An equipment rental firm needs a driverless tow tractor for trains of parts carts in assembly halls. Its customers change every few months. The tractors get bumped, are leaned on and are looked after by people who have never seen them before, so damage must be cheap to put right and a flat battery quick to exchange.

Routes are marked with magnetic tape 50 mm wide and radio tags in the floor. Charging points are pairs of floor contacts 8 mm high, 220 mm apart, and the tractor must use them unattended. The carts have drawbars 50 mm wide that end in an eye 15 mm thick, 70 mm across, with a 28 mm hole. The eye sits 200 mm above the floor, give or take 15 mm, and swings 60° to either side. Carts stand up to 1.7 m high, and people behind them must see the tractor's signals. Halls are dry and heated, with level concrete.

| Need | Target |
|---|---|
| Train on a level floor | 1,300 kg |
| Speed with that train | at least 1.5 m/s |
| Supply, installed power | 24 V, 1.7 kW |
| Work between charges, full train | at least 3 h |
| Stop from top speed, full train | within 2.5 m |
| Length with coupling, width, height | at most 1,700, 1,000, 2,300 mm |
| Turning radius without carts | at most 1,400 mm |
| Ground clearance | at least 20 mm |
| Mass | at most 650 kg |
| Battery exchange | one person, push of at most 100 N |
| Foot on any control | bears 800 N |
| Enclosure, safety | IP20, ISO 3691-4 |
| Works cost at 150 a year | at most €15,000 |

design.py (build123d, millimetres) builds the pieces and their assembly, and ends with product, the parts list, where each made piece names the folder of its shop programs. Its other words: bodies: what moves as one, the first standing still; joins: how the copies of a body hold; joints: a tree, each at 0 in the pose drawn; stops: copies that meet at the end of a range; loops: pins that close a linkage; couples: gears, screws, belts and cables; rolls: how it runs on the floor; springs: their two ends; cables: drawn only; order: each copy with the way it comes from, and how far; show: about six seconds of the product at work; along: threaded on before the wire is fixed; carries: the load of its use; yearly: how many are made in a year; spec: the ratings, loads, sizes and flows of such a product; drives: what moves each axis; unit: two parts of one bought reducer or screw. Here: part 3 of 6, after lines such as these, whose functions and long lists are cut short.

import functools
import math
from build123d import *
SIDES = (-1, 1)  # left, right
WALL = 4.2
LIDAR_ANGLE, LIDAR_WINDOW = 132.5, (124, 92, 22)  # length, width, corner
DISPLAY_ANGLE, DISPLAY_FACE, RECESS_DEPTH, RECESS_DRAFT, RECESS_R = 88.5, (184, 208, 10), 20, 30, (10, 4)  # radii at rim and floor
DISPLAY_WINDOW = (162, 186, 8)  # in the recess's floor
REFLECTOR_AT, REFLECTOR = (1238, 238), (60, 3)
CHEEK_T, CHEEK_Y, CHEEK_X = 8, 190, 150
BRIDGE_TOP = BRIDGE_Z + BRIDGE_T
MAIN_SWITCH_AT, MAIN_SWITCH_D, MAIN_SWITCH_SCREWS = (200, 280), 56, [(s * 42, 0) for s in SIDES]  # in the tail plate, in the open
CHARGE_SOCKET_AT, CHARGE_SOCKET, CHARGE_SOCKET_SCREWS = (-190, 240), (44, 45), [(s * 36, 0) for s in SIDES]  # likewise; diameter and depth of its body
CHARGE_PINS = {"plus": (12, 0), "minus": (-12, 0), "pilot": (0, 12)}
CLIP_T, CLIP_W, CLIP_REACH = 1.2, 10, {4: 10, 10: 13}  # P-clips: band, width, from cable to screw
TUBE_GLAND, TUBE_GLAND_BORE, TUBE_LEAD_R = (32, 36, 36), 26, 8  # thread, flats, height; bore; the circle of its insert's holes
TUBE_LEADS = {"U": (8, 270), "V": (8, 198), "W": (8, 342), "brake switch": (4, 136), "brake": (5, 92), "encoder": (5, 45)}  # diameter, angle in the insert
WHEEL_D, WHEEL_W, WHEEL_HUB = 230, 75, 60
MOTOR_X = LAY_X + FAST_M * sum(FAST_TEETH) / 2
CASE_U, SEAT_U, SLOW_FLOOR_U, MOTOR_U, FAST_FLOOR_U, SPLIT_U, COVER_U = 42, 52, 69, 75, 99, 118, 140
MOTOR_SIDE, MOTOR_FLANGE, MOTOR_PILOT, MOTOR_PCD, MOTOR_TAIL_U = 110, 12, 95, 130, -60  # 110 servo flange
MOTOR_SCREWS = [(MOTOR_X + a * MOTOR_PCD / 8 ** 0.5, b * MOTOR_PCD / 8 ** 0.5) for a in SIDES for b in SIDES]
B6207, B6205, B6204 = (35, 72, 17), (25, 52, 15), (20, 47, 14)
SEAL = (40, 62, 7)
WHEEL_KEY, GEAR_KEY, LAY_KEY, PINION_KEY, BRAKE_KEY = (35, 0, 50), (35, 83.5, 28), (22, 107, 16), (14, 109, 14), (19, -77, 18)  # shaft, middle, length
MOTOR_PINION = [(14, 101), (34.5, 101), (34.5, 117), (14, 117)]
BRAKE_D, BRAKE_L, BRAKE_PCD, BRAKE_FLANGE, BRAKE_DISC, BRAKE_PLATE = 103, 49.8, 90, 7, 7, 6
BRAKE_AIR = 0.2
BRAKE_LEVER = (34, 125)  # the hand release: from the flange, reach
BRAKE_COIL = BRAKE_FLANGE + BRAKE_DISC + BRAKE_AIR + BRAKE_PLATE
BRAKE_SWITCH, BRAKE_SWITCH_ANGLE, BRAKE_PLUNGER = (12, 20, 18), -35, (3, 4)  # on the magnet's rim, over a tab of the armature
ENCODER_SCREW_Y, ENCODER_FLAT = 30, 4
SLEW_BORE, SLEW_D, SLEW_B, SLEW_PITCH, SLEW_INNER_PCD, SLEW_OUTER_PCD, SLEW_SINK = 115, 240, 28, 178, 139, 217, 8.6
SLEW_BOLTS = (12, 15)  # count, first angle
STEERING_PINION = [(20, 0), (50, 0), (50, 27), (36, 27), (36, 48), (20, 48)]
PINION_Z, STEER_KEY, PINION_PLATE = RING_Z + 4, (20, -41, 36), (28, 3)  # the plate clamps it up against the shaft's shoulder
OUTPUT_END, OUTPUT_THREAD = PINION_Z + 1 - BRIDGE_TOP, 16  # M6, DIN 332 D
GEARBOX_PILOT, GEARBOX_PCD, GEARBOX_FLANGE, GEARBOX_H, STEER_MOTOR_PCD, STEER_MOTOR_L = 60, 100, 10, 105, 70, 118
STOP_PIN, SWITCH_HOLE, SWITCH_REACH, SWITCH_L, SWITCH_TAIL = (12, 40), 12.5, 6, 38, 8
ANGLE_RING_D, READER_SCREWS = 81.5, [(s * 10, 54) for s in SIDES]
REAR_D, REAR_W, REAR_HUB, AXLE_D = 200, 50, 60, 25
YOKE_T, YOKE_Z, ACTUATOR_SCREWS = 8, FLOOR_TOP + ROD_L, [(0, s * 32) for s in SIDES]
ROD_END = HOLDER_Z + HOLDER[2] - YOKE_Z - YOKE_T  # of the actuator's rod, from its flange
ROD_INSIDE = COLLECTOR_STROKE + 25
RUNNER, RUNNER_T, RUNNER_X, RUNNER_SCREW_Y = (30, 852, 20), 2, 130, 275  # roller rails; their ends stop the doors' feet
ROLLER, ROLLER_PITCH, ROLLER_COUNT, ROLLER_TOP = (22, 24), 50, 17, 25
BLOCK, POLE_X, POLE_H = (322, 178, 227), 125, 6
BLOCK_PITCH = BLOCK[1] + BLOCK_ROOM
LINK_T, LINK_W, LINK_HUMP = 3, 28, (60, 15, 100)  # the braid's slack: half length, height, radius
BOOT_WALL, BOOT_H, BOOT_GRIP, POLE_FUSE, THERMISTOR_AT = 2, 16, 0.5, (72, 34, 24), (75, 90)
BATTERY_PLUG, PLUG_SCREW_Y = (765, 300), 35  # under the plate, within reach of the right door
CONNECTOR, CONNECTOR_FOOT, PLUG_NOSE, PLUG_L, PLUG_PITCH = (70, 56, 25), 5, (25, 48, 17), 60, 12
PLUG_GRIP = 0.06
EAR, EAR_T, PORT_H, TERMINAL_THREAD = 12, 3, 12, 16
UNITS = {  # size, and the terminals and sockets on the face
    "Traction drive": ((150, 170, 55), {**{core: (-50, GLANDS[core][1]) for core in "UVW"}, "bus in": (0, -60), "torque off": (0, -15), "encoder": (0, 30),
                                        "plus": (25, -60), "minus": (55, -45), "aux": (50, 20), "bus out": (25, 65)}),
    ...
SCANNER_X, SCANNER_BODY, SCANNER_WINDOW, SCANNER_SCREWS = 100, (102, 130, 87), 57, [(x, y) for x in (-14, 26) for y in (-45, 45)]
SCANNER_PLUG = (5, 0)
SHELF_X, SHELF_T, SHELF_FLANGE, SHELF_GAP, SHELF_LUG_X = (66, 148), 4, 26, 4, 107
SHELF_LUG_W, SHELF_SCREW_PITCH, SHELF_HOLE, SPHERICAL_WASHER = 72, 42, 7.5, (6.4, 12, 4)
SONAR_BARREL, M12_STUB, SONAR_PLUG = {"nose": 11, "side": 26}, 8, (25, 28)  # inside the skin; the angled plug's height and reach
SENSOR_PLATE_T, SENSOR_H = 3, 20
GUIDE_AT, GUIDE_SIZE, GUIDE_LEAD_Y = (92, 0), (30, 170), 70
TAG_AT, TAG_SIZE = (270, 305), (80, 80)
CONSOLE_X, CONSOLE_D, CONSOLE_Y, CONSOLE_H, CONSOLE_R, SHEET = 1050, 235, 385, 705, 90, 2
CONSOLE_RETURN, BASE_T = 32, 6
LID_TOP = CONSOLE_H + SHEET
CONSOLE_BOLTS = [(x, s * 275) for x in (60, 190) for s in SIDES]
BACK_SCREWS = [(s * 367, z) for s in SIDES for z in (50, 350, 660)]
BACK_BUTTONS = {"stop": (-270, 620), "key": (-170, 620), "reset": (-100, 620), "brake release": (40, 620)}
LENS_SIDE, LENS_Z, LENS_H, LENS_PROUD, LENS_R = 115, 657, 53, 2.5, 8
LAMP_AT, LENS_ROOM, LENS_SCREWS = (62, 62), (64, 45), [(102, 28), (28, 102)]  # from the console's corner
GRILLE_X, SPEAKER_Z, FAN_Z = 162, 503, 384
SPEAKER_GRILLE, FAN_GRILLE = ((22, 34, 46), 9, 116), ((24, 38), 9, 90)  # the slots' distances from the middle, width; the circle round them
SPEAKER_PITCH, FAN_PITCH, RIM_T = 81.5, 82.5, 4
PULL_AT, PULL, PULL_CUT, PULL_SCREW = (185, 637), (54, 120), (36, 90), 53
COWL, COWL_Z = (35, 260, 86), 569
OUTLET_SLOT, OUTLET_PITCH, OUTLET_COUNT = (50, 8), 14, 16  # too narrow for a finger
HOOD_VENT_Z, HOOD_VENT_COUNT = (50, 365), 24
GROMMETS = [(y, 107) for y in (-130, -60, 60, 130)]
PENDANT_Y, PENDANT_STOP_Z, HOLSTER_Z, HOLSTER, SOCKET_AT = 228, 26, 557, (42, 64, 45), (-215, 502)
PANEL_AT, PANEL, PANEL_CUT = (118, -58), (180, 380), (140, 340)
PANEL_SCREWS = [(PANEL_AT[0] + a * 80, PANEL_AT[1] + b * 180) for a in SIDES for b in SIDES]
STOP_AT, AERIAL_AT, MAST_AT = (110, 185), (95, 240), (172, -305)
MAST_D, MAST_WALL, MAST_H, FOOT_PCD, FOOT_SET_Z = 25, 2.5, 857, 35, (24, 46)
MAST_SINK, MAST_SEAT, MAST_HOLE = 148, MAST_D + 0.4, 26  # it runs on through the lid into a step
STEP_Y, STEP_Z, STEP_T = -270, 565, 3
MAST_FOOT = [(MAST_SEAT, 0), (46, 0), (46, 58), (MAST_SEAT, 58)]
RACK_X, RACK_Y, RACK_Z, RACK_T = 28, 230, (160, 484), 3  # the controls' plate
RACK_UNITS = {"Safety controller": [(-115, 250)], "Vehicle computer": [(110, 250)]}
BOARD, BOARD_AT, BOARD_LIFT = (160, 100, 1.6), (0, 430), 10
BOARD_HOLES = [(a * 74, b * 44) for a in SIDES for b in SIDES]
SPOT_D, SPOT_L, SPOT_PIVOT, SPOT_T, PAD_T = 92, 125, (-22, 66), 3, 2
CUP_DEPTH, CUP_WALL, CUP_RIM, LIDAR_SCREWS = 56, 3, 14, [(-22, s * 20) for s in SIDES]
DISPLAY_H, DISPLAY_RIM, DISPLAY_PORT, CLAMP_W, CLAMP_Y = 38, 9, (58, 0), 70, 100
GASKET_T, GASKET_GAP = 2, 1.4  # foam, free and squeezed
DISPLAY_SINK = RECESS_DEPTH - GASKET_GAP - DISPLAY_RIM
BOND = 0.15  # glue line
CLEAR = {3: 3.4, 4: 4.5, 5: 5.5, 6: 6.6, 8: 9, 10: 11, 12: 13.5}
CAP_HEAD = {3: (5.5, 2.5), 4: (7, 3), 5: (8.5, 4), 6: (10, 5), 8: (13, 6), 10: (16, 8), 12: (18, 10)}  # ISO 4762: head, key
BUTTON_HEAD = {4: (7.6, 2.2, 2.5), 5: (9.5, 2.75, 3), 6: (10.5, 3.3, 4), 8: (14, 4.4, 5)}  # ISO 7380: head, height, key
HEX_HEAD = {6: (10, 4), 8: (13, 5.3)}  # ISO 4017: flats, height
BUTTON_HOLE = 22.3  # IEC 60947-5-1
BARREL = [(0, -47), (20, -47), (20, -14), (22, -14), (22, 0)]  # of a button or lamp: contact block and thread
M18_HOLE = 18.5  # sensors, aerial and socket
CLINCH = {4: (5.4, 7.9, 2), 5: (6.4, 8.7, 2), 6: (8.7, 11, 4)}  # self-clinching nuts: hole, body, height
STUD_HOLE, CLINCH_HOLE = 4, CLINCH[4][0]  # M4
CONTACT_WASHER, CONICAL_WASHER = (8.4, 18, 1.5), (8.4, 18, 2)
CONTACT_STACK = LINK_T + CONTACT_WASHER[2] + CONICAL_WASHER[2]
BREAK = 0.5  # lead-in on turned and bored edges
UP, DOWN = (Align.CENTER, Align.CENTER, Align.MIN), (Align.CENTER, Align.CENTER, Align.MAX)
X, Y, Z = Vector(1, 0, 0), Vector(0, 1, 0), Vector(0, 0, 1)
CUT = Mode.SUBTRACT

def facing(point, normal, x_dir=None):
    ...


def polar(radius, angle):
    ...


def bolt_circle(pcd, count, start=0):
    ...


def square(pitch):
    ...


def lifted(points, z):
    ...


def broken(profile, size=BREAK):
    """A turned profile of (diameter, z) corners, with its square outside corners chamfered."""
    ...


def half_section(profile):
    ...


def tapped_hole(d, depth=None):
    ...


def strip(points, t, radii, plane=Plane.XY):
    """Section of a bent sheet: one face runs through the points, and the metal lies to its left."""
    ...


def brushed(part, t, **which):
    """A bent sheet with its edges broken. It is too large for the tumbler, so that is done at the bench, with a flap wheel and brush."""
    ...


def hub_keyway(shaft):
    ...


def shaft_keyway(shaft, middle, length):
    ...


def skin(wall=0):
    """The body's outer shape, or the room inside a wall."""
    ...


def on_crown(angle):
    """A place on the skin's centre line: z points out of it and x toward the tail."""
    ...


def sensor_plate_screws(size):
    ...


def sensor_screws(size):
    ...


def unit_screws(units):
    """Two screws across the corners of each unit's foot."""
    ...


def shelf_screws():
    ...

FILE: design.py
def make_scanner_shelf():
    """Stands on two jack screws in the lug of each cheek."""
    front, back = (x - SCANNER_X for x in SHELF_X)
    with BuildPart() as shelf:
        extrude(strip([(front, SHELF_FLANGE), (front, 0), (back, 0), (back, SHELF_FLANGE)], SHELF_T, SHELF_T, Plane.XZ), CHEEK_Y - SHELF_GAP, both=True)
        for points, d in ((SCANNER_SCREWS, CLEAR[6]), (shelf_screws(), SHELF_HOLE), ([SCANNER_PLUG], 24)):
            with Locations(*points):
                Hole(d / 2)
    return shelf.part


def sensor_plate(size, lead_y):
    """Aluminium, so that it leaves the tape's field alone."""
    with BuildPart() as plate:
        with BuildSketch():
            RectangleRounded(50, size[1] + 72, 6)
            for points, d in ((sensor_plate_screws(size), CLEAR[5]), (sensor_screws(size), CLEAR[4]), ([(0, lead_y)], 14)):
                with Locations(*points):
                    Circle(d / 2, mode=CUT)
        extrude(amount=SENSOR_PLATE_T)
    return plate.part


def make_guide_plate():
    return sensor_plate(GUIDE_SIZE, GUIDE_LEAD_Y)


def make_tag_plate():
    return sensor_plate(TAG_SIZE, 0)


# ================================================================ console
def grille(distances, width, d):
    """Four sets of slanted slots, woven round a diamond: each starts at the next set and runs out to the circle."""
    web = distances[1] - distances[0] - width
    with BuildSketch() as slots:
        with PolarLocations(0, 4, 45):
            with Locations(*[(out, width / 2 + web - distances[0]) for out in distances]):
                Rectangle(width, d, align=(Align.CENTER, Align.MIN))
        Circle(d / 2, mode=Mode.INTERSECT)
        fillet(slots.vertices(), 1.5)
    return slots.sketch


def console_shell_as_cut():
    lip = CONSOLE_Y - CONSOLE_RETURN
    with BuildPart() as shell:
        extrude(strip([(CONSOLE_D, lip), (CONSOLE_D, CONSOLE_Y), (0, CONSOLE_Y), (0, -CONSOLE_Y), (CONSOLE_D, -CONSOLE_Y), (CONSOLE_D, -lip)],
                      SHEET, (SHEET, CONSOLE_R - SHEET, CONSOLE_R - SHEET, SHEET)), CONSOLE_H, dir=Z)
        with Locations(*[(0, s * CONSOLE_Y, LENS_Z) for s in SIDES]):
            Box(2 * LENS_SIDE, 2 * LENS_SIDE, LENS_H, align=UP, mode=CUT)
        with BuildSketch(Plane.XZ):
            for z, slots in ((SPEAKER_Z, SPEAKER_GRILLE), (FAN_Z, FAN_GRILLE)):
                with Locations((GRILLE_X, z)):
                    add(grille(*slots))
            with Locations(PULL_AT):
                RectangleRounded(PULL_CUT[0] + 1, PULL_CUT[1] + 1, 4)
            with Locations(*[(GRILLE_X + a, z + b) for z, pitch in ((SPEAKER_Z, SPEAKER_PITCH), (FAN_Z, FAN_PITCH)) for a, b in square(pitch)]):
                Circle(STUD_HOLE / 2)
            with Locations(*[(PULL_AT[0], PULL_AT[1] + s * PULL_SCREW) for s in SIDES]):
                Circle(CLINCH_HOLE / 2)
        extrude(amount=CONSOLE_Y, both=True, mode=CUT)
        with BuildSketch(Plane.YZ):
            with Locations((0, COWL_Z + COWL[2] / 2)):
                with GridLocations(OUTLET_PITCH, 0, OUTLET_COUNT, 1):
                    SlotOverall(*OUTLET_SLOT, rotation=90)  # air outlet under the cowl
            with Locations(*[(0, z) for z in HOOD_VENT_Z]):
                with GridLocations(OUTLET_PITCH, 0, HOOD_VENT_COUNT, 1):
                    SlotOverall(*OUTLET_SLOT, rotation=90)
            with Locations(*GROMMETS):
                Circle(20)
            with Locations(SOCKET_AT):
                Circle(M18_HOLE / 2)
        extrude(amount=SHEET, mode=CUT)
        with BuildSketch(Plane.YZ.offset(CONSOLE_D)):
            with Locations(*BACK_SCREWS):
                Circle(CLINCH_HOLE / 2)
        extrude(amount=-SHEET, mode=CUT)
    return shell.part


def make_console_shell():
    """Of its openings only the grilles lie open to the hand; the others are under the hood, the cowl or a fitting."""
    def in_grille(wire):
        middle = wire.bounding_box().center()
        return abs(middle.Y) > CONSOLE_Y - SHEET / 2 and any(math.hypot(middle.X - GRILLE_X, middle.Z - z) < slots[2] / 2
                                                             for z, slots in ((SPEAKER_Z, SPEAKER_GRILLE), (FAN_Z, FAN_GRILLE)))
    return brushed(console_shell_as_cut(), SHEET, opening=in_grille)


def foot_screws():
    return bolt_circle(FOOT_PCD, 3, 60)


def make_console_lid():
    with BuildPart() as lid:
        with BuildSketch() as plan:
            Rectangle(CONSOLE_D, 2 * CONSOLE_Y, align=(Align.MIN, Align.CENTER))
            fillet(plan.vertices().group_by(Axis.X)[-1], 2 * SHEET)
            with Locations(*[(0, s * CONSOLE_Y) for s in SIDES]):
                Rectangle(2 * LENS_SIDE, 2 * LENS_SIDE, mode=CUT)
            with Locations(PANEL_AT):
                RectangleRounded(PANEL_CUT[0] + 2, PANEL_CUT[1] + 2, 5, mode=CUT)
            for points, d in ((PANEL_SCREWS, CLINCH_HOLE), ([STOP_AT], BUTTON_HOLE), ([AERIAL_AT], M18_HOLE), ([MAST_AT], MAST_HOLE),
                              ([(MAST_AT[0] + x, MAST_AT[1] + y) for x, y in foot_screws()], CLEAR[5])):
                with Locations(*points):
                    Circle(d / 2, mode=CUT)
        extrude(amount=SHEET)
    return lid.part


def console_inside():
    inset = SHEET + 0.1
    with BuildSketch() as plan:
        with Locations((CONSOLE_D / 2, 0)):
            Rectangle(CONSOLE_D - 2 * inset, 2 * (CONSOLE_Y - inset))
        fillet(plan.vertices().group_by(Axis.X)[0], CONSOLE_R - inset)
        fillet([v for v in plan.vertices() if v.X > CONSOLE_D / 2], 2 * SHEET)
    return plan.sketch


def make_mast_step():
    """Takes a push on the mast's top into three walls."""
    with BuildPart() as step:
        with BuildSketch():
            add(console_inside())
            with Locations((0, STEP_Y)):
                Rectangle(CONSOLE_D, CONSOLE_Y, align=(Align.MIN, Align.MAX), mode=Mode.INTERSECT)
            with Locations(MAST_AT):
                Circle(MAST_HOLE / 2, mode=CUT)
            with Locations(*[(x, y - CONSOLE_Y) for x, y in LENS_SCREWS]):
                Circle(6, mode=CUT)  # lets a driver through to the lens
        extrude(amount=STEP_T)
    return step.part


def make_console_base():
    """Bolts the console to the deck."""
    with BuildPart() as base:
        with BuildSketch():
            add(console_inside())
            with Locations((CONSOLE_D / 2, 0)):
                RectangleRounded(CONSOLE_D - 70, 500, 20, mode=CUT)
            with Locations(*CONSOLE_BOLTS):
                Circle(CLEAR[8] / 2, mode=CUT)
        extrude(amount=BASE_T)
    return base.part


def make_console_back():
    """Comes off for the controls and the console's bolts."""
    with BuildPart() as back:
        with BuildSketch():
            with Locations((0, (LID_TOP + 2) / 2)):
                RectangleRounded(2 * (CONSOLE_Y - 4), LID_TOP - 2, 4)
            for points, d in ((BACK_SCREWS, CLEAR[4]), (BACK_BUTTONS.values(), BUTTON_HOLE)):
                with Locations(*points):
                    Circle(d / 2, mode=CUT)
        extrude(amount=SHEET)
    return back.part


def make_console_cowl():
    """Open below; origin at the middle of its lower edge on the console."""
    deep, half, high = COWL[0], COWL[1] / 2, COWL[2]
    relief = 3 * SHEET
    with BuildPart() as cowl:
        extrude(strip([(0, half), (-deep, half), (-deep, -half), (0, -half)], SHEET, SHEET), high - 2 * SHEET, dir=Z)
        extrude(strip([(0, high), (-deep, high), (-deep, high / 2)], SHEET, SHEET, Plane.XZ), half - 2 * SHEET, both=True)
        with Locations(*[(-deep, s * half, high) for s in SIDES]):
            Box(4 * SHEET, 2 * relief, 2 * relief, mode=CUT)  # corner reliefs
    return cowl.part


def make_lamp_shelf():
    """Under a corner lens; origin on the console's corner."""
    inset, side = SHEET + 0.1, LENS_SIDE + 12
    with BuildPart() as shelf:
        with BuildSketch() as plan:
            with Locations((inset, inset)):
                Rectangle(side - inset, side - inset, align=Align.MIN)
            fillet(plan.vertices().sort_by_distance((0, 0, 0))[0], CONSOLE_R - inset)
            for points, d in (([LAMP_AT], BUTTON_HOLE), (LENS_SCREWS, CLEAR[4])):
                with Locations(*points):
                    Circle(d / 2, mode=CUT)
        extrude(amount=SHEET)
    return shelf.part


def lens_outline():
    with BuildSketch() as plan:
        with Locations((-LENS_PROUD, -LENS_PROUD)):
            Rectangle(LENS_SIDE + LENS_PROUD - 0.5, LENS_SIDE + LENS_PROUD - 0.5, align=Align.MIN)
        fillet(plan.vertices().sort_by_distance((0, 0, 0))[0], CONSOLE_R + LENS_PROUD)
    return plan.sketch


def make_corner_lens():
    with BuildPart() as lens:
        extrude(lens_outline(), LENS_H)
        fillet([e for e in lens.edges().group_by(Axis.Z)[-1] if max(e.center().X, e.center().Y) < LENS_SIDE - 1], LENS_R)
        with Locations(LAMP_AT):
            Cylinder(LENS_ROOM[0] / 2, LENS_ROOM[1], align=UP, mode=CUT)
        with Locations(*[facing(p, -Z) for p in lifted(LENS_SCREWS, 0)]):
            add(tapped_hole(4), mode=CUT)
    return lens.part


def board_posts():
    return [(BOARD_AT[0] + y, BOARD_AT[1] + z) for y, z in BOARD_HOLES]


def make_control_rack():
    """Hat section welded inside the console's front wall."""
    foot, under = RACK_Y + 28, RACK_X - RACK_T
    with BuildPart() as rack:
        extrude(strip([(SHEET, foot), (SHEET, RACK_Y), (under, RACK_Y), (under, -RACK_Y), (SHEET, -RACK_Y), (SHEET, -foot)], RACK_T, RACK_T,
                      Plane.XY.offset(RACK_Z[0])), RACK_Z[1] - RACK_Z[0], dir=Z)
        with BuildSketch(Plane.YZ.offset(RACK_X)):
            for points, d in ((unit_screws(RACK_UNITS), CLINCH[5][0]), (board_posts(), 3)):
                with Locations(*points):
                    Circle(d / 2)
        extrude(amount=-RACK_T, mode=CUT)
    return rack.part


def make_pendant_holster():
    deep, half = HOLSTER[0], HOLSTER[1] / 2
    with BuildPart() as holster:
        extrude(strip([(0, -half - 20), (0, -half), (-deep, -half), (-deep, half), (0, half), (0, half + 20)], SHEET, SHEET), HOLSTER[2], dir=-Z)
    return holster.part


def make_mast_foot():
    with BuildPart() as foot:
        revolve(half_section(broken(MAST_FOOT)), Axis.Z)
        with Locations(*[facing(p, -Z) for p in lifted(foot_screws(), 0)]):
            add(tapped_hole(5), mode=CUT)
        with Locations(*[facing((0, 0, z), X) for z in FOOT_SET_Z]):
            Cylinder(3, 30, align=UP, mode=CUT)
    return foot.part


def make_mast():
    with BuildPart() as mast:
        Cylinder(MAST_D / 2, MAST_SINK + MAST_H, align=UP)
        Hole(MAST_D / 2 - MAST_WALL)
    return mast.part


def make_interface_board():
    """Lamp, fan and collector outputs on the CAN bus."""
    with BuildPart() as board:
        with BuildSketch():
            Rectangle(BOARD[0], BOARD[1])
            with Locations(*BOARD_HOLES):
                Circle(1.6, mode=CUT)
        extrude(amount=BOARD[2])
    return board.part


# ================================================================ fittings on the hood
def make_spot_bracket():
    half, (px, pz) = SPOT_D / 2 + 2 + SPOT_T, SPOT_PIVOT
    with BuildPart() as bracket:
        extrude(strip([(-half, pz + 15), (-half, 0), (half, 0), (half, pz + 15)], SPOT_T, SPOT_T, Plane.YZ), 50, both=True)
        with BuildSketch(Plane.XZ):
            Polygon((-16, 0), (16, 0), (16, 20), (px + 11, pz + 5), (px - 11, pz - 5), (-16, 20), align=None)
            with Locations(SPOT_PIVOT):
                Circle(13)
                Circle(CLEAR[6] / 2, mode=CUT)
        extrude(amount=half, both=True, mode=Mode.INTERSECT)
        Hole(CLEAR[8] / 2, 2 * SPOT_T)
    return bracket.part

def make_lidar_cup():
    """Bonded behind the hood's front window; origin on the hood's surface."""
    length, width, corner = LIDAR_WINDOW
    with BuildPart() as cup:
        with BuildSketch(Plane.XY.offset(-CUP_DEPTH - CUP_WALL)):
            RectangleRounded(length + 2 * CUP_WALL, width + 2 * CUP_WALL, corner + CUP_WALL)
        extrude(amount=CUP_DEPTH + CUP_WALL)
        for z, rim in ((-30, CUP_WALL), (-12, CUP_RIM), (0, CUP_RIM)):  # flares out to the bonding face
            with BuildSketch(Plane.XY.offset(z)):
                RectangleRounded(length + 2 * rim, width + 2 * rim, corner + rim)
        loft(ruled=True)
        add(on_crown(LIDAR_ANGLE).inverse() * skin(WALL + BOND), mode=Mode.INTERSECT)
        with BuildSketch(Plane.XY.offset(-CUP_DEPTH)):
            RectangleRounded(length, width, corner)
        extrude(amount=CUP_DEPTH, mode=CUT)
        for points, d in ((LIDAR_SCREWS, CLEAR[4]), ([(LIDAR_SCREWS[0][0], 0)], 14)):
            with Locations(*points):
                Hole(d / 2)
    return cup.part


def display_screws():
    """They hold the hood box as well, which hangs upside down."""
    return [(x, -y) for x, y in unit_screws({"Hood box": [(0, 0)]})]


def make_display_strap():
    """Its legs bear under the recess's floor, and its screws draw the display's rim down onto the gasket."""
    top, low = -RECESS_DEPTH - WALL, -DISPLAY_SINK - DISPLAY_H - SHEET
    with BuildPart() as strap:
        extrude(strip([(-CLAMP_Y, top), (-CLAMP_Y, low), (CLAMP_Y, low), (CLAMP_Y, top)], SHEET, SHEET, Plane.YZ), CLAMP_W / 2, both=True)
        with Locations(*display_screws()):
            Hole(CLEAR[5] / 2)
    return strap.part


# ================================================================ standard parts
@functools.cache
def cap_screw(d, length):
    head, key = CAP_HEAD[d]
    with BuildPart() as screw:
        revolve(half_section([(0, -length), (0.85 * d, -length), (d, 0.075 * d - length), (d, 0), (head, 0), (head, 0.9 * d), (head - 0.2 * d, d), (0, d)]), Axis.Z)
        with BuildSketch(Plane.XY.offset(d)):
            RegularPolygon(key / 2, 6, major_radius=False)
        extrude(amount=-0.55 * d, mode=CUT)
    return screw.part


@functools.cache
def button_screw(d, length):
    head, high, key = BUTTON_HEAD[d]
    with BuildPart() as screw:
        with BuildSketch(Plane.XZ):
            with BuildLine():
                Polyline((0.6 * key, high), (0, high), (0, -length), (d / 2, -length), (d / 2, 0), (head / 2, 0), (head / 2, 0.15 * high))
                RadiusArc((head / 2, 0.15 * high), (0.6 * key, high), -0.55 * head)
            make_face()
        revolve(axis=Axis.Z)
        with BuildSketch(Plane.XY.offset(high)):
            RegularPolygon(key / 2, 6, major_radius=False)
        extrude(amount=-0.6 * high, mode=CUT)
    return screw.part


def set_screw(d, length):
    with BuildPart() as screw:
        revolve(half_section([(0, -length), (0.65 * d, -length), (d, 0.175 * d - length), (d, 0), (0, 0)]), Axis.Z)
        with BuildSketch():
            RegularPolygon(d / 4, 6, major_radius=False)
        extrude(amount=-d / 2, mode=CUT)
    return screw.part


def shoulder_screw(length):
    """ISO 7379, shoulder 10, M8; z = 0 is the shoulder's seat."""
    with BuildPart() as screw:
        revolve(half_section([(0, -13), (8, -13), (8, 0), (9.98, 0), (9.98, length), (16, length), (16, length + 7), (0, length + 7)]), Axis.Z)
        with BuildSketch(Plane.XY.offset(length + 7)):
            RegularPolygon(2.5, 6, major_radius=False)
        extrude(amount=-4, mode=CUT)
    return screw.part


def hex_nut(d, flats, high):
    with BuildPart() as nut:
        with BuildSketch():
            RegularPolygon(flats / 2, 6, major_radius=False)
            Circle(d / 2, mode=CUT)
        extrude(amount=high)
    return nut.part


def hex_bolt(d, length):
    flats, high = HEX_HEAD[d]
    with BuildPart() as bolt:
        with BuildSketch():
            RegularPolygon(flats / 2, 6, major_radius=False)
        extrude(amount=high)
        Cylinder(d / 2, length, align=DOWN)
    return bolt.part


def revolved(*profile):
    with BuildPart() as part:
        revolve(half_section(profile), Axis.Z)
    return part.part


def washer(inside, outside, t):
    return revolved((inside, 0), (outside, 0), (outside, t), (inside, t))


def dowel(d, length):
    return revolved(*broken([(0, 0), (d, 0), (d, length), (0, length)], d / 10))


def clinch_nut(d):
    hole, body, high = CLINCH[d]
    return revolved((d, -0.9), (hole, -0.9), (hole, 0), (body, 0), (body, high), (d, high))


def make_spot_nut():
    with BuildPart() as nut:
        add(hex_nut(8, 13, 6.8))
        add(revolved((8, 6.8), (12.2, 6.8), (10.4, 9.2), (8, 9.2)))
    return nut.part


def make_clinch_stud():
    return revolved((0, 0), (STUD_HOLE, 0), (STUD_HOLE, 9.5), (3.1, 10), (0, 10))


def spring_pin(d, length):
    with BuildPart() as pin:
        add(dowel(d, length))
        Hole(0.3 * d)
        Box(d, d / 10, length, align=(Align.MIN, Align.CENTER, Align.MIN), mode=CUT)
    return pin.part


def parallel_key(shaft, middle, length):
    return shaft_keyway(shaft, middle, length)


def circlip(groove, outside, t):
    with BuildPart() as clip:
        add(washer(groove, outside, t))
        Box(outside, 2, t, align=(Align.MAX, Align.CENTER, Align.MIN), mode=CUT)
    return clip.part


def bearing_ring(size, outer):
    d, od, wide = size
    land = d + 0.32 * (od - d)
    race = [(land, 0), (land, 0.25 * wide), (land + 0.3 * wide, wide / 2), (land, 0.75 * wide), (land, wide)]
    return revolved(*broken([(od, 0), (od, wide), *race[::-1]] if outer else [(d, wide), (d, 0), *race], 0.6))


def make_shaft_seal():
    d, od, wide = SEAL
    return revolved((d + 3, 0), (od - 1.5, 0), (od, 0.7), (od, wide), (od - 6, wide), (od - 6, 2), (d + 5, 2), (d + 5, wide - 0.4), (d + 3, wide - 0.4), (d, 5),
                    (d + 3, 2))


def make_motor_o_ring():
    with BuildPart() as ring:
        Torus(46.7, 1)
    return ring.part


def make_grease_plug():
    with BuildPart() as plug:
        revolve(half_section([(0, -8), (10, -8), (10, 0), (14, 0), (14, 3), (0, 3)]), Axis.Z)
        with BuildSketch(Plane.XY.offset(3)):
            RegularPolygon(2.5, 6, major_radius=False)
        extrude(amount=-5, mode=CUT)
    return plug.part


def make_board_post():
    with BuildPart() as post:
        add(hex_nut(3, 5.5, BOARD_LIFT))
        Cylinder(1.5, 3, align=UP)
        Cylinder(1.5, 6, align=DOWN)
    return post.part


def grommet(hole, inside, outside, under, wall, lip):
    """The wall runs down from z = 0."""
    return revolved(*broken([(inside, -wall - lip), (under, -wall - lip), (under, -wall), (hole, -wall), (hole, 0), (outside, 0), (outside, lip), (inside, lip)]))


def cable_gland(d, cable, flats, high):
    """z = 0 bears on the plate."""
    dome = 1.12 * flats
    with BuildPart() as gland:
        add(hex_nut(cable, flats, 3.5))
        add(revolved((cable, -8), (d, -8), (d, 5.5), (dome, 5.5), (dome, high - 5), (d, high), (cable, high)))
    return gland.part


def make_tube_gland():
    """Its insert grips the six cables on the turning side."""
    (d, flats, high), inside = TUBE_GLAND, TUBE_GLAND_BORE
    with BuildPart() as gland:
        add(hex_nut(inside, flats, 5))
        add(revolved((inside, -10), (d, -10), (d, 8), (1.1 * flats, 8), (1.1 * flats, high - 7), (d, high), (0, high), (0, high / 2), (inside, high / 2)))
        for cable, angle in TUBE_LEADS.values():
            with Locations(polar(TUBE_LEAD_R, angle)):
                Hole(cable / 2 + 0.05)
    return gland.part


def p_clip(d):
    """The cable runs along y above the origin; the screw is at +x."""
    reach, outside = CLIP_REACH[d], d / 2 + CLIP_T
    with BuildPart() as clip:
        with BuildSketch(Plane.XZ):
            Rectangle(reach + 5, 2 * CLIP_T, align=Align.MIN)
            with Locations((0, outside)):
                Circle(outside)
                Circle(d / 2, mode=CUT)
        extrude(amount=CLIP_W / 2, both=True)
        with Locations((reach, 0)):
            Hole(2.2)
    return clip.part


# ================================================================ bought units of the drive and the steering
def brake_screws():
    return bolt_circle(BRAKE_PCD, 3, 60)


def make_traction_motor():
    body_end = MOTOR_U - MOTOR_FLANGE
    with BuildPart() as motor:
        with BuildSketch(Plane.XY.offset(body_end)):
            RectangleRounded(MOTOR_SIDE, MOTOR_SIDE, 9)
            with Locations(*[(x - MOTOR_X, y) for x, y in MOTOR_SCREWS]):
                Circle(CLEAR[8] / 2, mode=CUT)
        extrude(amount=MOTOR_FLANGE)
        pilot = MOTOR_PILOT - 0.04
        revolve(half_section([(0, MOTOR_TAIL_U), (MOTOR_SIDE - 2, MOTOR_TAIL_U), (MOTOR_SIDE - 2, MOTOR_U), (pilot, MOTOR_U), (pilot, MOTOR_U + 3),
                              (91.8, MOTOR_U + 3),
                              (91.8, MOTOR_U + 5.7), (pilot, MOTOR_U + 5.7), (pilot, MOTOR_U + 8), (0, MOTOR_U + 8)]), Axis.Z)
        with Locations(*lifted(brake_screws(), MOTOR_TAIL_U)):
            Cylinder(2.5, 14, align=UP, mode=CUT)
        with Locations((62, 0, -44)):
            Box(30, 44, 26)  # terminal box
        revolve(half_section([(0, MOTOR_TAIL_U), (20.06, MOTOR_TAIL_U), (20.06, -38), (98, -38), (98, 66), (20.06, 66), (20.06, MOTOR_U + 8), (0, MOTOR_U + 8)]),
                Axis.Z, mode=CUT)
    return motor.part


def make_traction_stator():
    return revolved((66, -34), (92, -34), (92, -20), (98, -20), (98, 48), (92, 48), (92, 62), (66, 62), (66, 48), (60, 48), (60, -20), (66, -20))


def make_traction_rotor():
    start, end = MOTOR_PINION[0][1], MOTOR_PINION[-1][1]
    with BuildPart() as rotor:
        revolve(half_section([(0, -130), (10, -130), (10, -90), (19, -90), (19, MOTOR_TAIL_U), (20, MOTOR_TAIL_U), (20, -37.9), (28, -37.9), (28, -20), (59, -20),
                              (59, 48), (28, 48), (28, 65.9), (20, 65.9), (20, start),
                              (13.99, start), (13.99, end), (13.4, end), (13.4, end + 1.1), (13.99, end + 1.1), (13.99, end + 3), (0, end + 3)]), Axis.Z)
        add([shaft_keyway(*PINION_KEY), shaft_keyway(*BRAKE_KEY)], mode=CUT)
        with Locations((ENCODER_FLAT, 0, -107)):
            Box(5, 10, 30, align=(Align.MIN, Align.CENTER, Align.MAX), mode=CUT)
    return rotor.part


def make_brake_body():
    with BuildPart() as body:
        revolve(half_section([(36, 0), (BRAKE_D, 0), (BRAKE_D, BRAKE_FLANGE), (36, BRAKE_FLANGE)]), Axis.Z)
        revolve(half_section(broken([(36, BRAKE_COIL), (BRAKE_D, BRAKE_COIL), (BRAKE_D, BRAKE_L), (36, BRAKE_L)], 1)), Axis.Z)
        with Locations(*brake_screws()):
            Cylinder(4.5, BRAKE_COIL + 1, align=UP)
            Hole(2.65)
        z, reach = BRAKE_LEVER
        with BuildSketch(Plane.XY.offset(z)):
            Circle(BRAKE_D / 2 + 4)
            Circle(BRAKE_D / 2 - 1, mode=CUT)
            Rectangle(2 * BRAKE_D, BRAKE_D, align=(Align.CENTER, Align.MAX), mode=CUT)
        extrude(amount=7, both=True)
        with Locations(facing((0, reach, z), -Y)):
            Cylinder(4, reach - BRAKE_D / 2 - 2, align=UP)
            Cylinder(10, 22, align=UP)
        with Locations(*[(0, s * ENCODER_SCREW_Y, BRAKE_L) for s in SIDES]):
            Hole(2, 9)
    return body.part


def make_brake_armature():
    with BuildPart() as plate:
        with BuildSketch(Plane.XY.offset(BRAKE_FLANGE + BRAKE_DISC + BRAKE_AIR)):
            Circle(BRAKE_D / 2 - 0.5)
            with PolarLocations(BRAKE_D / 2, 1, BRAKE_SWITCH_ANGLE):
                Rectangle(20, 10)
            Circle(18, mode=CUT)
            with Locations(*brake_screws()):
                Circle(4.7, mode=CUT)
        extrude(amount=BRAKE_PLATE)
    return plate.part


def make_brake_switch():
    """The armature presses its plunger whenever the brake is open, by its coil or by its lever."""
    d, length = BRAKE_PLUNGER
    with BuildPart() as switch:
        with Locations(Location((*polar((BRAKE_D + BRAKE_SWITCH[0]) / 2 - 1, BRAKE_SWITCH_ANGLE), BRAKE_COIL + length), (0, 0, BRAKE_SWITCH_ANGLE))):
            Box(*BRAKE_SWITCH, align=UP)
            Cylinder(d / 2, length, align=DOWN)
        Cylinder(BRAKE_D / 2, BRAKE_L, align=UP, mode=CUT)
    return switch.part


def make_brake_disc():
    low = BRAKE_FLANGE + BRAKE_AIR / 2
    with BuildPart() as disc:
        revolve(half_section([(19, low), (79, low), (79, low + BRAKE_DISC), (30, low + BRAKE_DISC), (30, low + 20), (19, low + 20)]), Axis.Z)
        add(hub_keyway(BRAKE_KEY[0]), mode=CUT)
    return disc.part


def make_motor_encoder():
    with BuildPart() as encoder:
        revolve(half_section([(14.1, 0), (72, 0), (72, 3), (48, 3), (48, 26), (0, 26), (0, 22), (14.1, 22), (14.1, 14), (40, 14), (40, 8), (14.1, 8)]), Axis.Z)
        with Locations(*[(0, s * ENCODER_SCREW_Y) for s in SIDES]):
            Hole(CLEAR[4] / 2)
        with Locations(facing((22, 0, 16), X)):
            Cylinder(6, 14, align=UP)
    return encoder.part


def make_encoder_disc():
    with BuildPart() as disc:
        add(revolved((10, 1), (14, 1), (14, 10), (38, 10), (38, 12), (14, 12), (14, 20), (10, 20)))
        with Locations((ENCODER_FLAT, 0, 1)):
            Box(1, 6, 19, align=(Align.MIN, Align.CENTER, Align.MIN))  # drives on the shaft's flat
    return disc.part


def make_drive_wheel():
    half, hub = WHEEL_W / 2, WHEEL_HUB / 2
    with BuildPart() as wheel:
        revolve(half_section(broken([(35, -hub), (64, -hub), (70, -7), (178, -7), (184, -half), (198, -half), (198, half), (184, half), (178, 7), (70, 7), (64, hub),
                                     (35, hub)])), Axis.Z)
        add(hub_keyway(WHEEL_KEY[0]), mode=CUT)
        with PolarLocations(62, 5):
            Hole(14)
    return wheel.part


def tyre(d, wide, rim):
    with BuildPart() as tread:
        Cylinder(d / 2, wide)
        fillet(tread.edges().filter_by(GeomType.CIRCLE), 4)
        Cylinder(rim / 2, wide, mode=CUT)
    return tread.part


def make_drive_tyre():
    return tyre(WHEEL_D, WHEEL_W, 198)


def make_rear_tyre():
    return tyre(REAR_D, REAR_W, 178)


def make_rear_wheel():
    with BuildPart() as wheel:
        Cylinder(89, REAR_W)
        Cylinder(82, REAR_W, mode=CUT)
        Cylinder(83, 7)
        with PolarLocations(56, 6):
            Box(54, 5.5, 35)
        Cylinder(31, REAR_HUB - 1)
        Hole(B6205[1] / 2)
    return wheel.part


def make_rear_wheel_bearings():
    half, (d, od, wide) = REAR_HUB / 2, B6205
    one = [(35, half), (35, half - 0.8), (46, half - 0.8), (46, half), (od, half), (od, half - wide), (30, half - wide)]  # flush rings, the seal set back
    return revolved((d, -half), *[(dia, -z) for dia, z in one], *one[::-1], (d, half))


def slewing_race(side):
    return [(SLEW_PITCH + side * 0.5, 0), (SLEW_PITCH + side * 0.5, 6), (SLEW_PITCH + 16 + max(side, 0) * 0.1, SLEW_B / 2), (SLEW_PITCH + side * 0.5, SLEW_B - 6),
            (SLEW_PITCH + side * 0.5, SLEW_B)]


def make_slewing_outer_ring():
    with BuildPart() as ring:
        revolve(half_section([(SLEW_D - 2, 0), (SLEW_D, 1), (SLEW_D, SLEW_B - 1), (SLEW_D - 2, SLEW_B), *slewing_race(1)[::-1]]), Axis.Z)
        with Locations(*lifted(bolt_circle(SLEW_OUTER_PCD, *SLEW_BOLTS), SLEW_B)):
            CounterBoreHole(CLEAR[8] / 2, 7, SLEW_SINK)
    return ring.part


def make_slewing_inner_ring():
    with BuildPart() as ring:
        revolve(half_section([(SLEW_BORE, 1), (SLEW_BORE + 2, 0), *slewing_race(-1), (SLEW_BORE + 2, SLEW_B), (SLEW_BORE, SLEW_B - 1)]), Axis.Z)
        with Locations(*bolt_circle(SLEW_INNER_PCD, *SLEW_BOLTS)):
            Hole(4)
    return ring.part


def make_steering_gearbox():
    with BuildPart() as box:
        with BuildSketch():
            RectangleRounded(88, 88, 8)
            with Locations(*bolt_circle(GEARBOX_PCD, 4, 45)):
                Circle(CLEAR[6] / 2, mode=CUT)
        extrude(amount=GEARBOX_FLANGE)
        revolve(half_section([(0, -5), (GEARBOX_PILOT - 1.5, -5), (GEARBOX_PILOT - 0.04, -4), (GEARBOX_PILOT - 0.04, 0), (80, 0), (80, GEARBOX_H), (0, GEARBOX_H)]),
                Axis.Z)
        revolve(half_section([(0, -5), (25.06, -5), (25.06, 30), (66, 30), (66, 72), (30.06, 72), (30.06, GEARBOX_H - 4), (50, GEARBOX_H - 4), (50, GEARBOX_H),
                              (0, GEARBOX_H)]), Axis.Z, mode=CUT)
        with Locations(*lifted(bolt_circle(STEER_MOTOR_PCD, 4, 45), GEARBOX_H)):
            Hole(2.5, 12)
    return box.part


def make_gearbox_output():
    shoulder = PINION_Z + STEERING_PINION[-1][1] - BRIDGE_TOP
    with BuildPart() as output:
        revolve(half_section([(0, OUTPUT_END), (19, OUTPUT_END), (19.99, OUTPUT_END + BREAK), (19.99, shoulder), (25, shoulder), (25, 30.1), (62, 30.1), (62, 60),
                              (0, 60)]), Axis.Z)
        add(shaft_keyway(*STEER_KEY), mode=CUT)
        with Locations((0, 0, OUTPUT_END)):
            Cylinder(3, OUTPUT_THREAD, align=UP, mode=CUT)
    return output.part


def make_gearbox_input():
    return revolved((0, 60.1), (40, 60.1), (40, 71.9), (30, 71.9), (30, GEARBOX_H - 6), (14, GEARBOX_H - 6), (14, 77), (0, 77))


def make_steering_motor():
    with BuildPart() as motor:
        with BuildSketch():
            RectangleRounded(62, 62, 5)
            with Locations(*bolt_circle(STEER_MOTOR_PCD, 4, 45)):
                Circle(CLEAR[5] / 2, mode=CUT)
        extrude(amount=7)
        with BuildSketch(Plane.XY.offset(7)) as body:
            Rectangle(60, 60)
            chamfer(body.vertices(), 18)
        extrude(amount=STEER_MOTOR_L - 7)
        Cylinder(24.98, 3, align=DOWN)
        with Locations(*[(0, s * 13, STEER_MOTOR_L) for s in SIDES]):
            Cylinder(7.5, PORT_H, align=UP)
        revolve(half_section([(0, -3), (14.06, -3), (14.06, 12), (33, 12), (33, 88), (0, 88)]), Axis.Z, mode=CUT)
    return motor.part


def make_steering_rotor():
    return revolved((0, -27), (14, -27), (14, 12.1), (32, 12.1), (32, 87.9), (0, 87.9))


def make_angle_ring():
    with BuildPart() as ring:
        revolve(half_section(broken([(40, 0), (ANGLE_RING_D, 0), (ANGLE_RING_D, 10), (56, 10), (56, 18), (40, 18)])), Axis.Z)
        with Locations(facing((0, 0, 14), -X)):
            Cylinder(2, 30, align=UP, mode=CUT)
    return ring.part


def make_angle_reader():
    with BuildPart() as reader:
        with Locations((0, ANGLE_RING_D / 2 + 0.25)):
            Box(35, 25, 10, align=(Align.CENTER, Align.MIN, Align.MIN))
        with Locations(*lifted(READER_SCREWS, 10)):
            CounterBoreHole(CLEAR[3] / 2, 2.9, 3)
    return reader.part


def proximity_switch(barrel):
    return revolved((0, 0), (12, 0), (12, barrel), (9, barrel), (9, barrel + SWITCH_TAIL), (0, barrel + SWITCH_TAIL))


def make_actuator():
    with BuildPart() as case:
        with BuildSketch():
            RectangleRounded(50, 82, 10)
            with Locations(*ACTUATOR_SCREWS):
                Circle(CLEAR[6] / 2, mode=CUT)
        extrude(amount=6)
        revolve(half_section([(0, 0), (44, 0), (44, 128), (40, 130), (12, 130), (12, 140), (0, 140)]), Axis.Z)
        Cylinder(8.03, ROD_INSIDE + 0.5, align=UP, mode=CUT)
    return case.part


def make_actuator_rod():
    return revolved((8, ROD_END), (16, ROD_END), (16, ROD_INSIDE), (0, ROD_INSIDE), (0, ROD_END + 20), (8, ROD_END + 20))


def make_battery_runner():
    (wide, length, high), (d, face) = RUNNER, ROLLER
    with BuildPart() as rail:
        extrude(strip([(-wide / 2, high), (-wide / 2, 0), (wide / 2, 0), (wide / 2, high)], RUNNER_T, 1, Plane.XZ), length / 2, both=True)
        with Locations(*[(0, s * RUNNER_SCREW_Y) for s in SIDES]):
            Hole(CLEAR[6] / 2)
        with Locations(*[facing((0, ROLLER_PITCH * (k - ROLLER_COUNT // 2), ROLLER_TOP - d / 2), X) for k in range(ROLLER_COUNT)]):
            Cylinder(d / 2, face)
            Cylinder(2.5, wide - RUNNER_T)
    return rail.part


# ================================================================ bought electrics
def make_battery():
    with BuildPart() as block:
        with BuildSketch():
            RectangleRounded(BLOCK[0], BLOCK[1], 8)
        extrude(amount=BLOCK[2])
        chamfer(block.edges().group_by(Axis.Z)[0] + block.edges().group_by(Axis.Z)[-1], 3)
        with Locations(*[(s * POLE_X, 0, BLOCK[2]) for s in SIDES]):
            Cylinder(10, POLE_H, align=UP)
            with Locations((0, 0, POLE_H)):
                Hole(4, TERMINAL_THREAD)
        with Locations(*[(x, s * 55, BLOCK[2]) for x in (-90, 90) for s in SIDES]):
            Cylinder(11, 2, align=UP)  # valve caps
    return block.part


def make_battery_link():
    """Braid with pressed ends; its hump gives when a block shifts, so that the poles bear no load."""
    (half, high, radius), end = LINK_HUMP, (BLOCK_PITCH + LINK_W) / 2
    with BuildPart() as link:
        extrude(strip([(-end - 1, 0), (-half, 0), (0, high), (half, 0), (end + 1, 0)], LINK_T, (radius / 2, radius, radius / 2), Plane.YZ), LINK_W, both=True)
        with BuildSketch():
            SlotCenterToCenter(BLOCK_PITCH, LINK_W, rotation=90)
            with Locations(*[(0, s * BLOCK_PITCH / 2) for s in SIDES]):
                Circle(CLEAR[8] / 2, mode=CUT)
        extrude(amount=high + LINK_T, mode=Mode.INTERSECT)
    return link.part


def make_cable_lug():
    with BuildPart() as lug:
        with BuildSketch():
            with Locations((-7, 0)):
                SlotOverall(34, 20)
            Circle(4.2, mode=CUT)
        extrude(amount=LINK_T)
        with Locations(facing((-16, 0, 6), -X)):
            Cylinder(6, 18, align=UP)
    return lug.part


def boot(length, width, middle=(0, 0), turn=0):
    """A rubber cap that grips what lies on the poles, and reaches down to the block's lid."""
    with BuildPart() as cap:
        for wall, mode in ((BOOT_WALL, Mode.ADD), (0, CUT)):
            with BuildSketch(Plane.XY.offset(-POLE_H)):
                with Locations(middle):
                    SlotOverall(length + 2 * wall, width + 2 * wall, rotation=turn)
            extrude(amount=POLE_H + BOOT_H + wall, mode=mode)
    return cap.part


def make_link_cover():
    return boot(BLOCK_PITCH + LINK_W - BOOT_GRIP, LINK_W - BOOT_GRIP, turn=90)


def make_lug_boot():
    with BuildPart() as cap:
        add(boot(48, 20, (-14, 0)))
        with Locations((-38, 0, BOOT_H)):
            Box(8, 11, POLE_H + BOOT_H, align=DOWN, mode=CUT)
        with Locations((0, 0, CONTACT_STACK + 1)):  # this collar grips the screw's head
            add(washer(CAP_HEAD[8][0] - BOOT_GRIP, 17, BOOT_H - CONTACT_STACK))
    return cap.part


def make_pole_fuse():
    """A closed holder on the plus pole; its lead leaves toward -x."""
    length, width, high = POLE_FUSE
    with BuildPart() as holder:
        with BuildSketch(Plane.XY.offset(-POLE_H)):
            with Locations(((width - length) / 2, 0)):
                RectangleRounded(length, width, 6)
        extrude(amount=high)
        Cylinder(10.5, POLE_H, align=DOWN, mode=CUT)
        with Locations((0, 0, high - POLE_H)):
            CounterBoreHole(4.2, CONTACT_WASHER[1] / 2 + 0.5, high - POLE_H - LINK_T)
    return holder.part


def make_battery_thermistor():
    with BuildPart() as pad:
        with BuildSketch():
            RectangleRounded(20, 30, 3)
        extrude(amount=6)
    return pad.part


def make_battery_socket():
    """Hangs by its foot; the origin is on its axis, and the plug comes from -x."""
    length, width, high = CONNECTOR
    with BuildPart() as socket:
        Box(*CONNECTOR)
        with BuildSketch(Plane.XY.offset(high / 2)):
            RectangleRounded(40, 2 * PLUG_SCREW_Y + 14, 5)
            with Locations(*[(0, s * PLUG_SCREW_Y) for s in SIDES]):
                Circle(CLEAR[5] / 2, mode=CUT)
        extrude(amount=CONNECTOR_FOOT)
        with Locations((-length / 2, 0)):
            Box(*PLUG_NOSE, align=(Align.MIN, Align.CENTER, Align.CENTER), mode=CUT)
    return socket.part


def make_battery_plug():
    with BuildPart() as plug:
        with Locations((-CONNECTOR[0] / 2, 0)):
            Box(PLUG_L, *CONNECTOR[1:], align=(Align.MAX, Align.CENTER, Align.CENTER))
            fillet(plug.edges().filter_by(Axis.X), 4)
            Box(PLUG_NOSE[0], *[size + PLUG_GRIP for size in PLUG_NOSE[1:]], align=(Align.MIN, Align.CENTER, Align.CENTER))
    return plug.part


def make_main_switch():
    with BuildPart() as switch:
        with BuildSketch():
            RectangleRounded(104, 70, 10)
            with Locations(*MAIN_SWITCH_SCREWS):
                Circle(CLEAR[6] / 2, mode=CUT)
        extrude(amount=RIM_T)
        revolve(half_section([(0, -70), (MAIN_SWITCH_D, -70), (MAIN_SWITCH_D, 10), (30, 14), (0, 14)]), Axis.Z)
        with BuildSketch(Plane.XY.offset(14)):
            SlotOverall(66, 14, rotation=90)
        extrude(amount=20)
        with Locations(*[(s * 15, 0, -70) for s in SIDES]):
            Cylinder(7, PORT_H, align=DOWN)
    return switch.part


def make_charge_socket():
    """For a hand charger; z = 0 lies on the tail plate."""
    d, deep = CHARGE_SOCKET
    with BuildPart() as socket:
        with BuildSketch():
            RectangleRounded(90, 60, 10)
            with Locations(*CHARGE_SOCKET_SCREWS):
                Circle(CLEAR[6] / 2, mode=CUT)
        extrude(amount=RIM_T)
        revolve(half_section([(0, -deep), (d, -deep), (d, 14), (d + 6, 14), (d + 6, 18), (d, 20), (0, 20)]), Axis.Z)
        with Locations((0, d / 2 + 3)):
            Box(24, 8, 19, align=UP)  # the lid's hinge
        with Locations(*lifted(CHARGE_PINS.values(), -deep)):
            Cylinder(5, PORT_H, align=DOWN)
    return socket.part


def cased_unit(name, fins=0):
    """A drive or controller: foot, case, cooling ribs and the terminals on its face."""
    (length, width, high), ports = UNITS[name]
    with BuildPart() as unit:
        with BuildSketch():
            RectangleRounded(length, width + 2 * EAR, 4)
            with Locations(*unit_screws({name: [(0, 0)]})):
                Circle(CLEAR[5] / 2, mode=CUT)
        extrude(amount=EAR_T)
        with BuildSketch():
            RectangleRounded(length, width, 6)
        extrude(amount=high)
        if fins:
            with Locations(*[(s * length / 2, 0, 6) for s in SIDES]):
                with GridLocations(0, (width - 24) / (fins - 1), 1, fins):
                    Box(16, 5, high, align=UP, mode=CUT)
        with Locations(*lifted(ports.values(), high)):
            Cylinder(7, PORT_H, align=UP)
    return unit.part


def phase_terminals():
    (_, _, high), ports = UNITS["Traction drive"]
    return [Pos(*ports[core], high + PORT_H) for core in "UVW"]


def make_traction_drive():
    with BuildPart() as drive:
        add(cased_unit("Traction drive", 9))
        with Locations(*phase_terminals()):
            Hole(4, TERMINAL_THREAD)
    return drive.part


def make_scanner():
    """Hangs upside down, so that its plane passes through the slot; z = 0 is its foot."""
    length, width, high = SCANNER_BODY
    cap = -high - SCANNER_WINDOW
    with BuildPart() as scanner:
        with BuildSketch():
            RectangleRounded(length, width, 14)
        extrude(amount=-high)
        revolve(half_section([(0, cap - 10), (78, cap - 10), (86, cap - 6), (86, cap), (82, cap), (100, -high), (0, -high)]), Axis.Z)
        with Locations(*SCANNER_SCREWS):
            Hole(3, 12)
        with Locations(SCANNER_PLUG):
            Cylinder(8, 14, align=UP)
    return scanner.part


def floor_sensor(size, lead_y):
    with BuildPart() as sensor:
        with BuildSketch():
            RectangleRounded(*size, 4)
        extrude(amount=-SENSOR_H)
        with Locations(*sensor_screws(size)):
            Hole(2, 10)
        with Locations((0, lead_y)):
            Cylinder(5, SENSOR_PLATE_T, align=UP)
    return sensor.part


def make_guide_sensor():
    return floor_sensor(GUIDE_SIZE, GUIDE_LEAD_Y)


def make_tag_reader():
    return floor_sensor(TAG_SIZE, 0)


def sonar_tail(which):
    """M18 barrel and M12 socket."""
    end = -SONAR_BARREL[which]
    return (0, end - M12_STUB), (12, end - M12_STUB), (12, end), (18, end), (18, 0)


def make_nose_sonar():
    return revolved(*sonar_tail("nose"), (44, 0), (44, 33), (40, 36), (32, 36), (32, 34), (0, 34))


def make_side_sonar():
    return revolved(*sonar_tail("side"), (28, 0), (28, 2), (25, 3.5), (0, 3.5))


def make_sonar_plug():
    """z = 0 meets the barrel's end; the lead leaves along x."""
    high, reach = SONAR_PLUG
    with BuildPart() as plug:
        add(revolved((0, -high), (13, -high), (13, -11), (15, -11), (15, 0), (12, 0), (12, -M12_STUB - 1), (0, -M12_STUB - 1)))
        with Locations(facing((0, 0, 7 - high), X)):
            Cylinder(5, reach, align=UP)
    return plug.part


def make_reflector():
    d, t = REFLECTOR
    return revolved((0, 0), (d, 0), (d, t - 1), (d - 2, t), (0, t))


def make_lidar():
    """Lies in its cup, the base toward the nose; z = 0 is its back."""
    with BuildPart() as base:
        with BuildSketch():
            with Locations((LIDAR_SCREWS[0][0], 0)):
                RectangleRounded(46, 60, 4)
        extrude(amount=60)
        with Locations(*LIDAR_SCREWS):
            Hole(2, 9)
    return base.part


def make_lidar_optics():
    with BuildPart() as optics:
        with Locations(facing((LIDAR_SCREWS[0][0] + 23, 0, 30), X)):
            Cone(29, 24, 46, align=UP)
        fillet(optics.edges().sort_by(Axis.X)[-1], 6)
    return optics.part


def make_spot_lamp():
    """Origin on its pivot; it shines along +z."""
    front, back = 0.6 * SPOT_L, -0.4 * SPOT_L
    with BuildPart() as lamp:
        revolve(half_section([(0, back), (SPOT_D - 30, back), (SPOT_D - 8, back + 14), (SPOT_D - 8, front - 24), (SPOT_D, front - 22), (SPOT_D, front - 2),
                              (SPOT_D - 4, front), (70, front), (70, front - 5), (0, front - 5)]), Axis.Z)
        with Locations(*[facing((0, s * (SPOT_D / 2 + 2), 0), s * Y) for s in SIDES]):
            Cylinder(10, 14, align=DOWN)
            Cylinder(3, 12, align=DOWN, mode=CUT)
    return lamp.part


def make_spot_lens():
    with BuildPart() as lens:
        with BuildSketch(Plane.XZ):
            with BuildLine():
                Polyline((0, 10), (0, 0), (35, 0), (35, 3))
                TangentArc((0, 10), (35, 3), tangent=(1, 0))
            make_face()
        revolve(axis=Axis.Z)
    return lens.part


def inside_window(gap):
    length, width, corner = DISPLAY_WINDOW
    with BuildSketch() as plan:
        RectangleRounded(length - 2 * gap, width - 2 * gap, corner - gap)
    return plan.sketch


def make_display():
    """z = 0 is its face; its rim lies on the gasket on the recess's floor."""
    with BuildPart() as display:
        with BuildSketch():
            RectangleRounded(*DISPLAY_FACE)
        extrude(amount=-DISPLAY_RIM)
        extrude(inside_window(1), -DISPLAY_H)
        extrude(inside_window(4), -2, mode=CUT)
        with Locations(*lifted(display_screws(), -DISPLAY_H)):
            Hole(2.5, 10)
        with Locations((*DISPLAY_PORT, -DISPLAY_H)):
            Cylinder(7, PORT_H, align=DOWN)
    return display.part


def make_display_glass():
    with BuildPart() as glass:
        extrude(inside_window(4), -2)
    return glass.part


def make_display_gasket():
    """At its free thickness."""
    with BuildPart() as gasket:
        with BuildSketch():
            RectangleRounded(*DISPLAY_FACE)
            add(inside_window(0), mode=CUT)
        extrude(amount=GASKET_T)
    return gasket.part


def make_operator_panel():
    with BuildPart() as panel:
        with BuildSketch():
            RectangleRounded(*PANEL, 6)
            with Locations(*[(x - PANEL_AT[0], y - PANEL_AT[1]) for x, y in PANEL_SCREWS]):
                Circle(CLEAR[4] / 2, mode=CUT)
        extrude(amount=RIM_T)
        with BuildSketch():
            RectangleRounded(*PANEL_CUT, 5)
        extrude(amount=-28)
        with BuildSketch(Plane.XY.offset(4)):
            with Locations((0, 70)):
                RectangleRounded(90, 150, 4)
        extrude(amount=-1, mode=CUT)
        with BuildSketch(Plane.XY.offset(4)):
            with Locations((0, -90)):
                with GridLocations(34, 34, 3, 4):
                    RectangleRounded(24, 24, 4)
        extrude(amount=1)
    return panel.part


def make_stop_button():
    with BuildPart() as button:
        revolve(half_section([*BARREL, (30, 0), (30, 11), (18, 11), (18, 20), (40, 20), (40, 39), (0, 39)]), Axis.Z)
        fillet(button.edges().filter_by(GeomType.CIRCLE).sort_by(Axis.Z)[-1], 9)
    return button.part


def make_reset_button():
    return revolved(*BARREL, (30, 0), (30, 10), (27, 12), (23, 12), (23, 10), (0, 10))


def make_release_button():
    """Sunk in a guard ring."""
    return revolved(*BARREL, (36, 0), (36, 20), (30, 20), (30, 8), (23, 8), (23, 10), (0, 10))


def make_key_switch():
    with BuildPart() as switch:
        revolve(half_section([*BARREL, (30, 0), (30, 10), (20, 12), (20, 20), (0, 20)]), Axis.Z)
        with Locations((0, 0, 20)):
            Box(3, 22, 24, align=UP)
    return switch.part


def make_corner_lamp():
    return revolved(*BARREL, (30, 0), (30, 14), (22, 22), (0, 24))


def make_aerial():
    return revolved((0, -14), (18, -14), (18, 0), (26, 0), (26, 8), (15, 14), (15, 45), (11, 50), (8, 255), (0, 258))


def make_tower_lamp():
    """Three tiers on a socket; z = 0 rests on the mast's end."""
    tiers = [p for z in (28, 66, 104) for p in ((66, z), (70, z + 2), (70, z + 36))]
    with BuildPart() as lamp:
        revolve(half_section([(MAST_SEAT, -24), (40, -24), (40, -4), (70, 10), (70, 26), *tiers, (62, 148), (0, 148), (0, 0), (MAST_SEAT, 0)]), Axis.Z)
        with Locations(facing((0, 0, -14), X)):
            Cylinder(3, 30, align=UP, mode=CUT)
    return lamp.part

def make_speaker():
    """z = 0 lies on the wall; the magnet is toward +z."""
    with BuildPart() as speaker:
        with BuildSketch():
            RectangleRounded(102, 102, 12)
            with Locations(*square(SPEAKER_PITCH)):
                Circle(CLEAR[4] / 2, mode=CUT)
        extrude(amount=RIM_T)
        revolve(half_section([(0, 4), (93, 4), (56, 25), (60, 25), (60, 41), (0, 41)]), Axis.Z)
        revolve(half_section([(0, 0), (90, 0), (28, 20), (20, 15), (0, 13)]), Axis.Z, mode=CUT)
    return speaker.part


def make_fan():
    with BuildPart() as fan:
        with BuildSketch():
            RectangleRounded(92, 92, 5)
            with Locations(*square(FAN_PITCH)):
                Circle(CLEAR[4] / 2, mode=CUT)
        extrude(amount=RIM_T)
        Cylinder(46, 25, align=UP)
        Hole(44)
        Cylinder(18.5, 25, align=UP)
        with Locations((0, 0, 22)):
            Box(90, 4, 3, align=UP)
            Box(4, 90, 3, align=UP)
        with PolarLocations(29, 7):
            with Locations(Location((0, 0, 11), (40, 0, 0))):
                Box(26, 20, 1.2)
    return fan.part
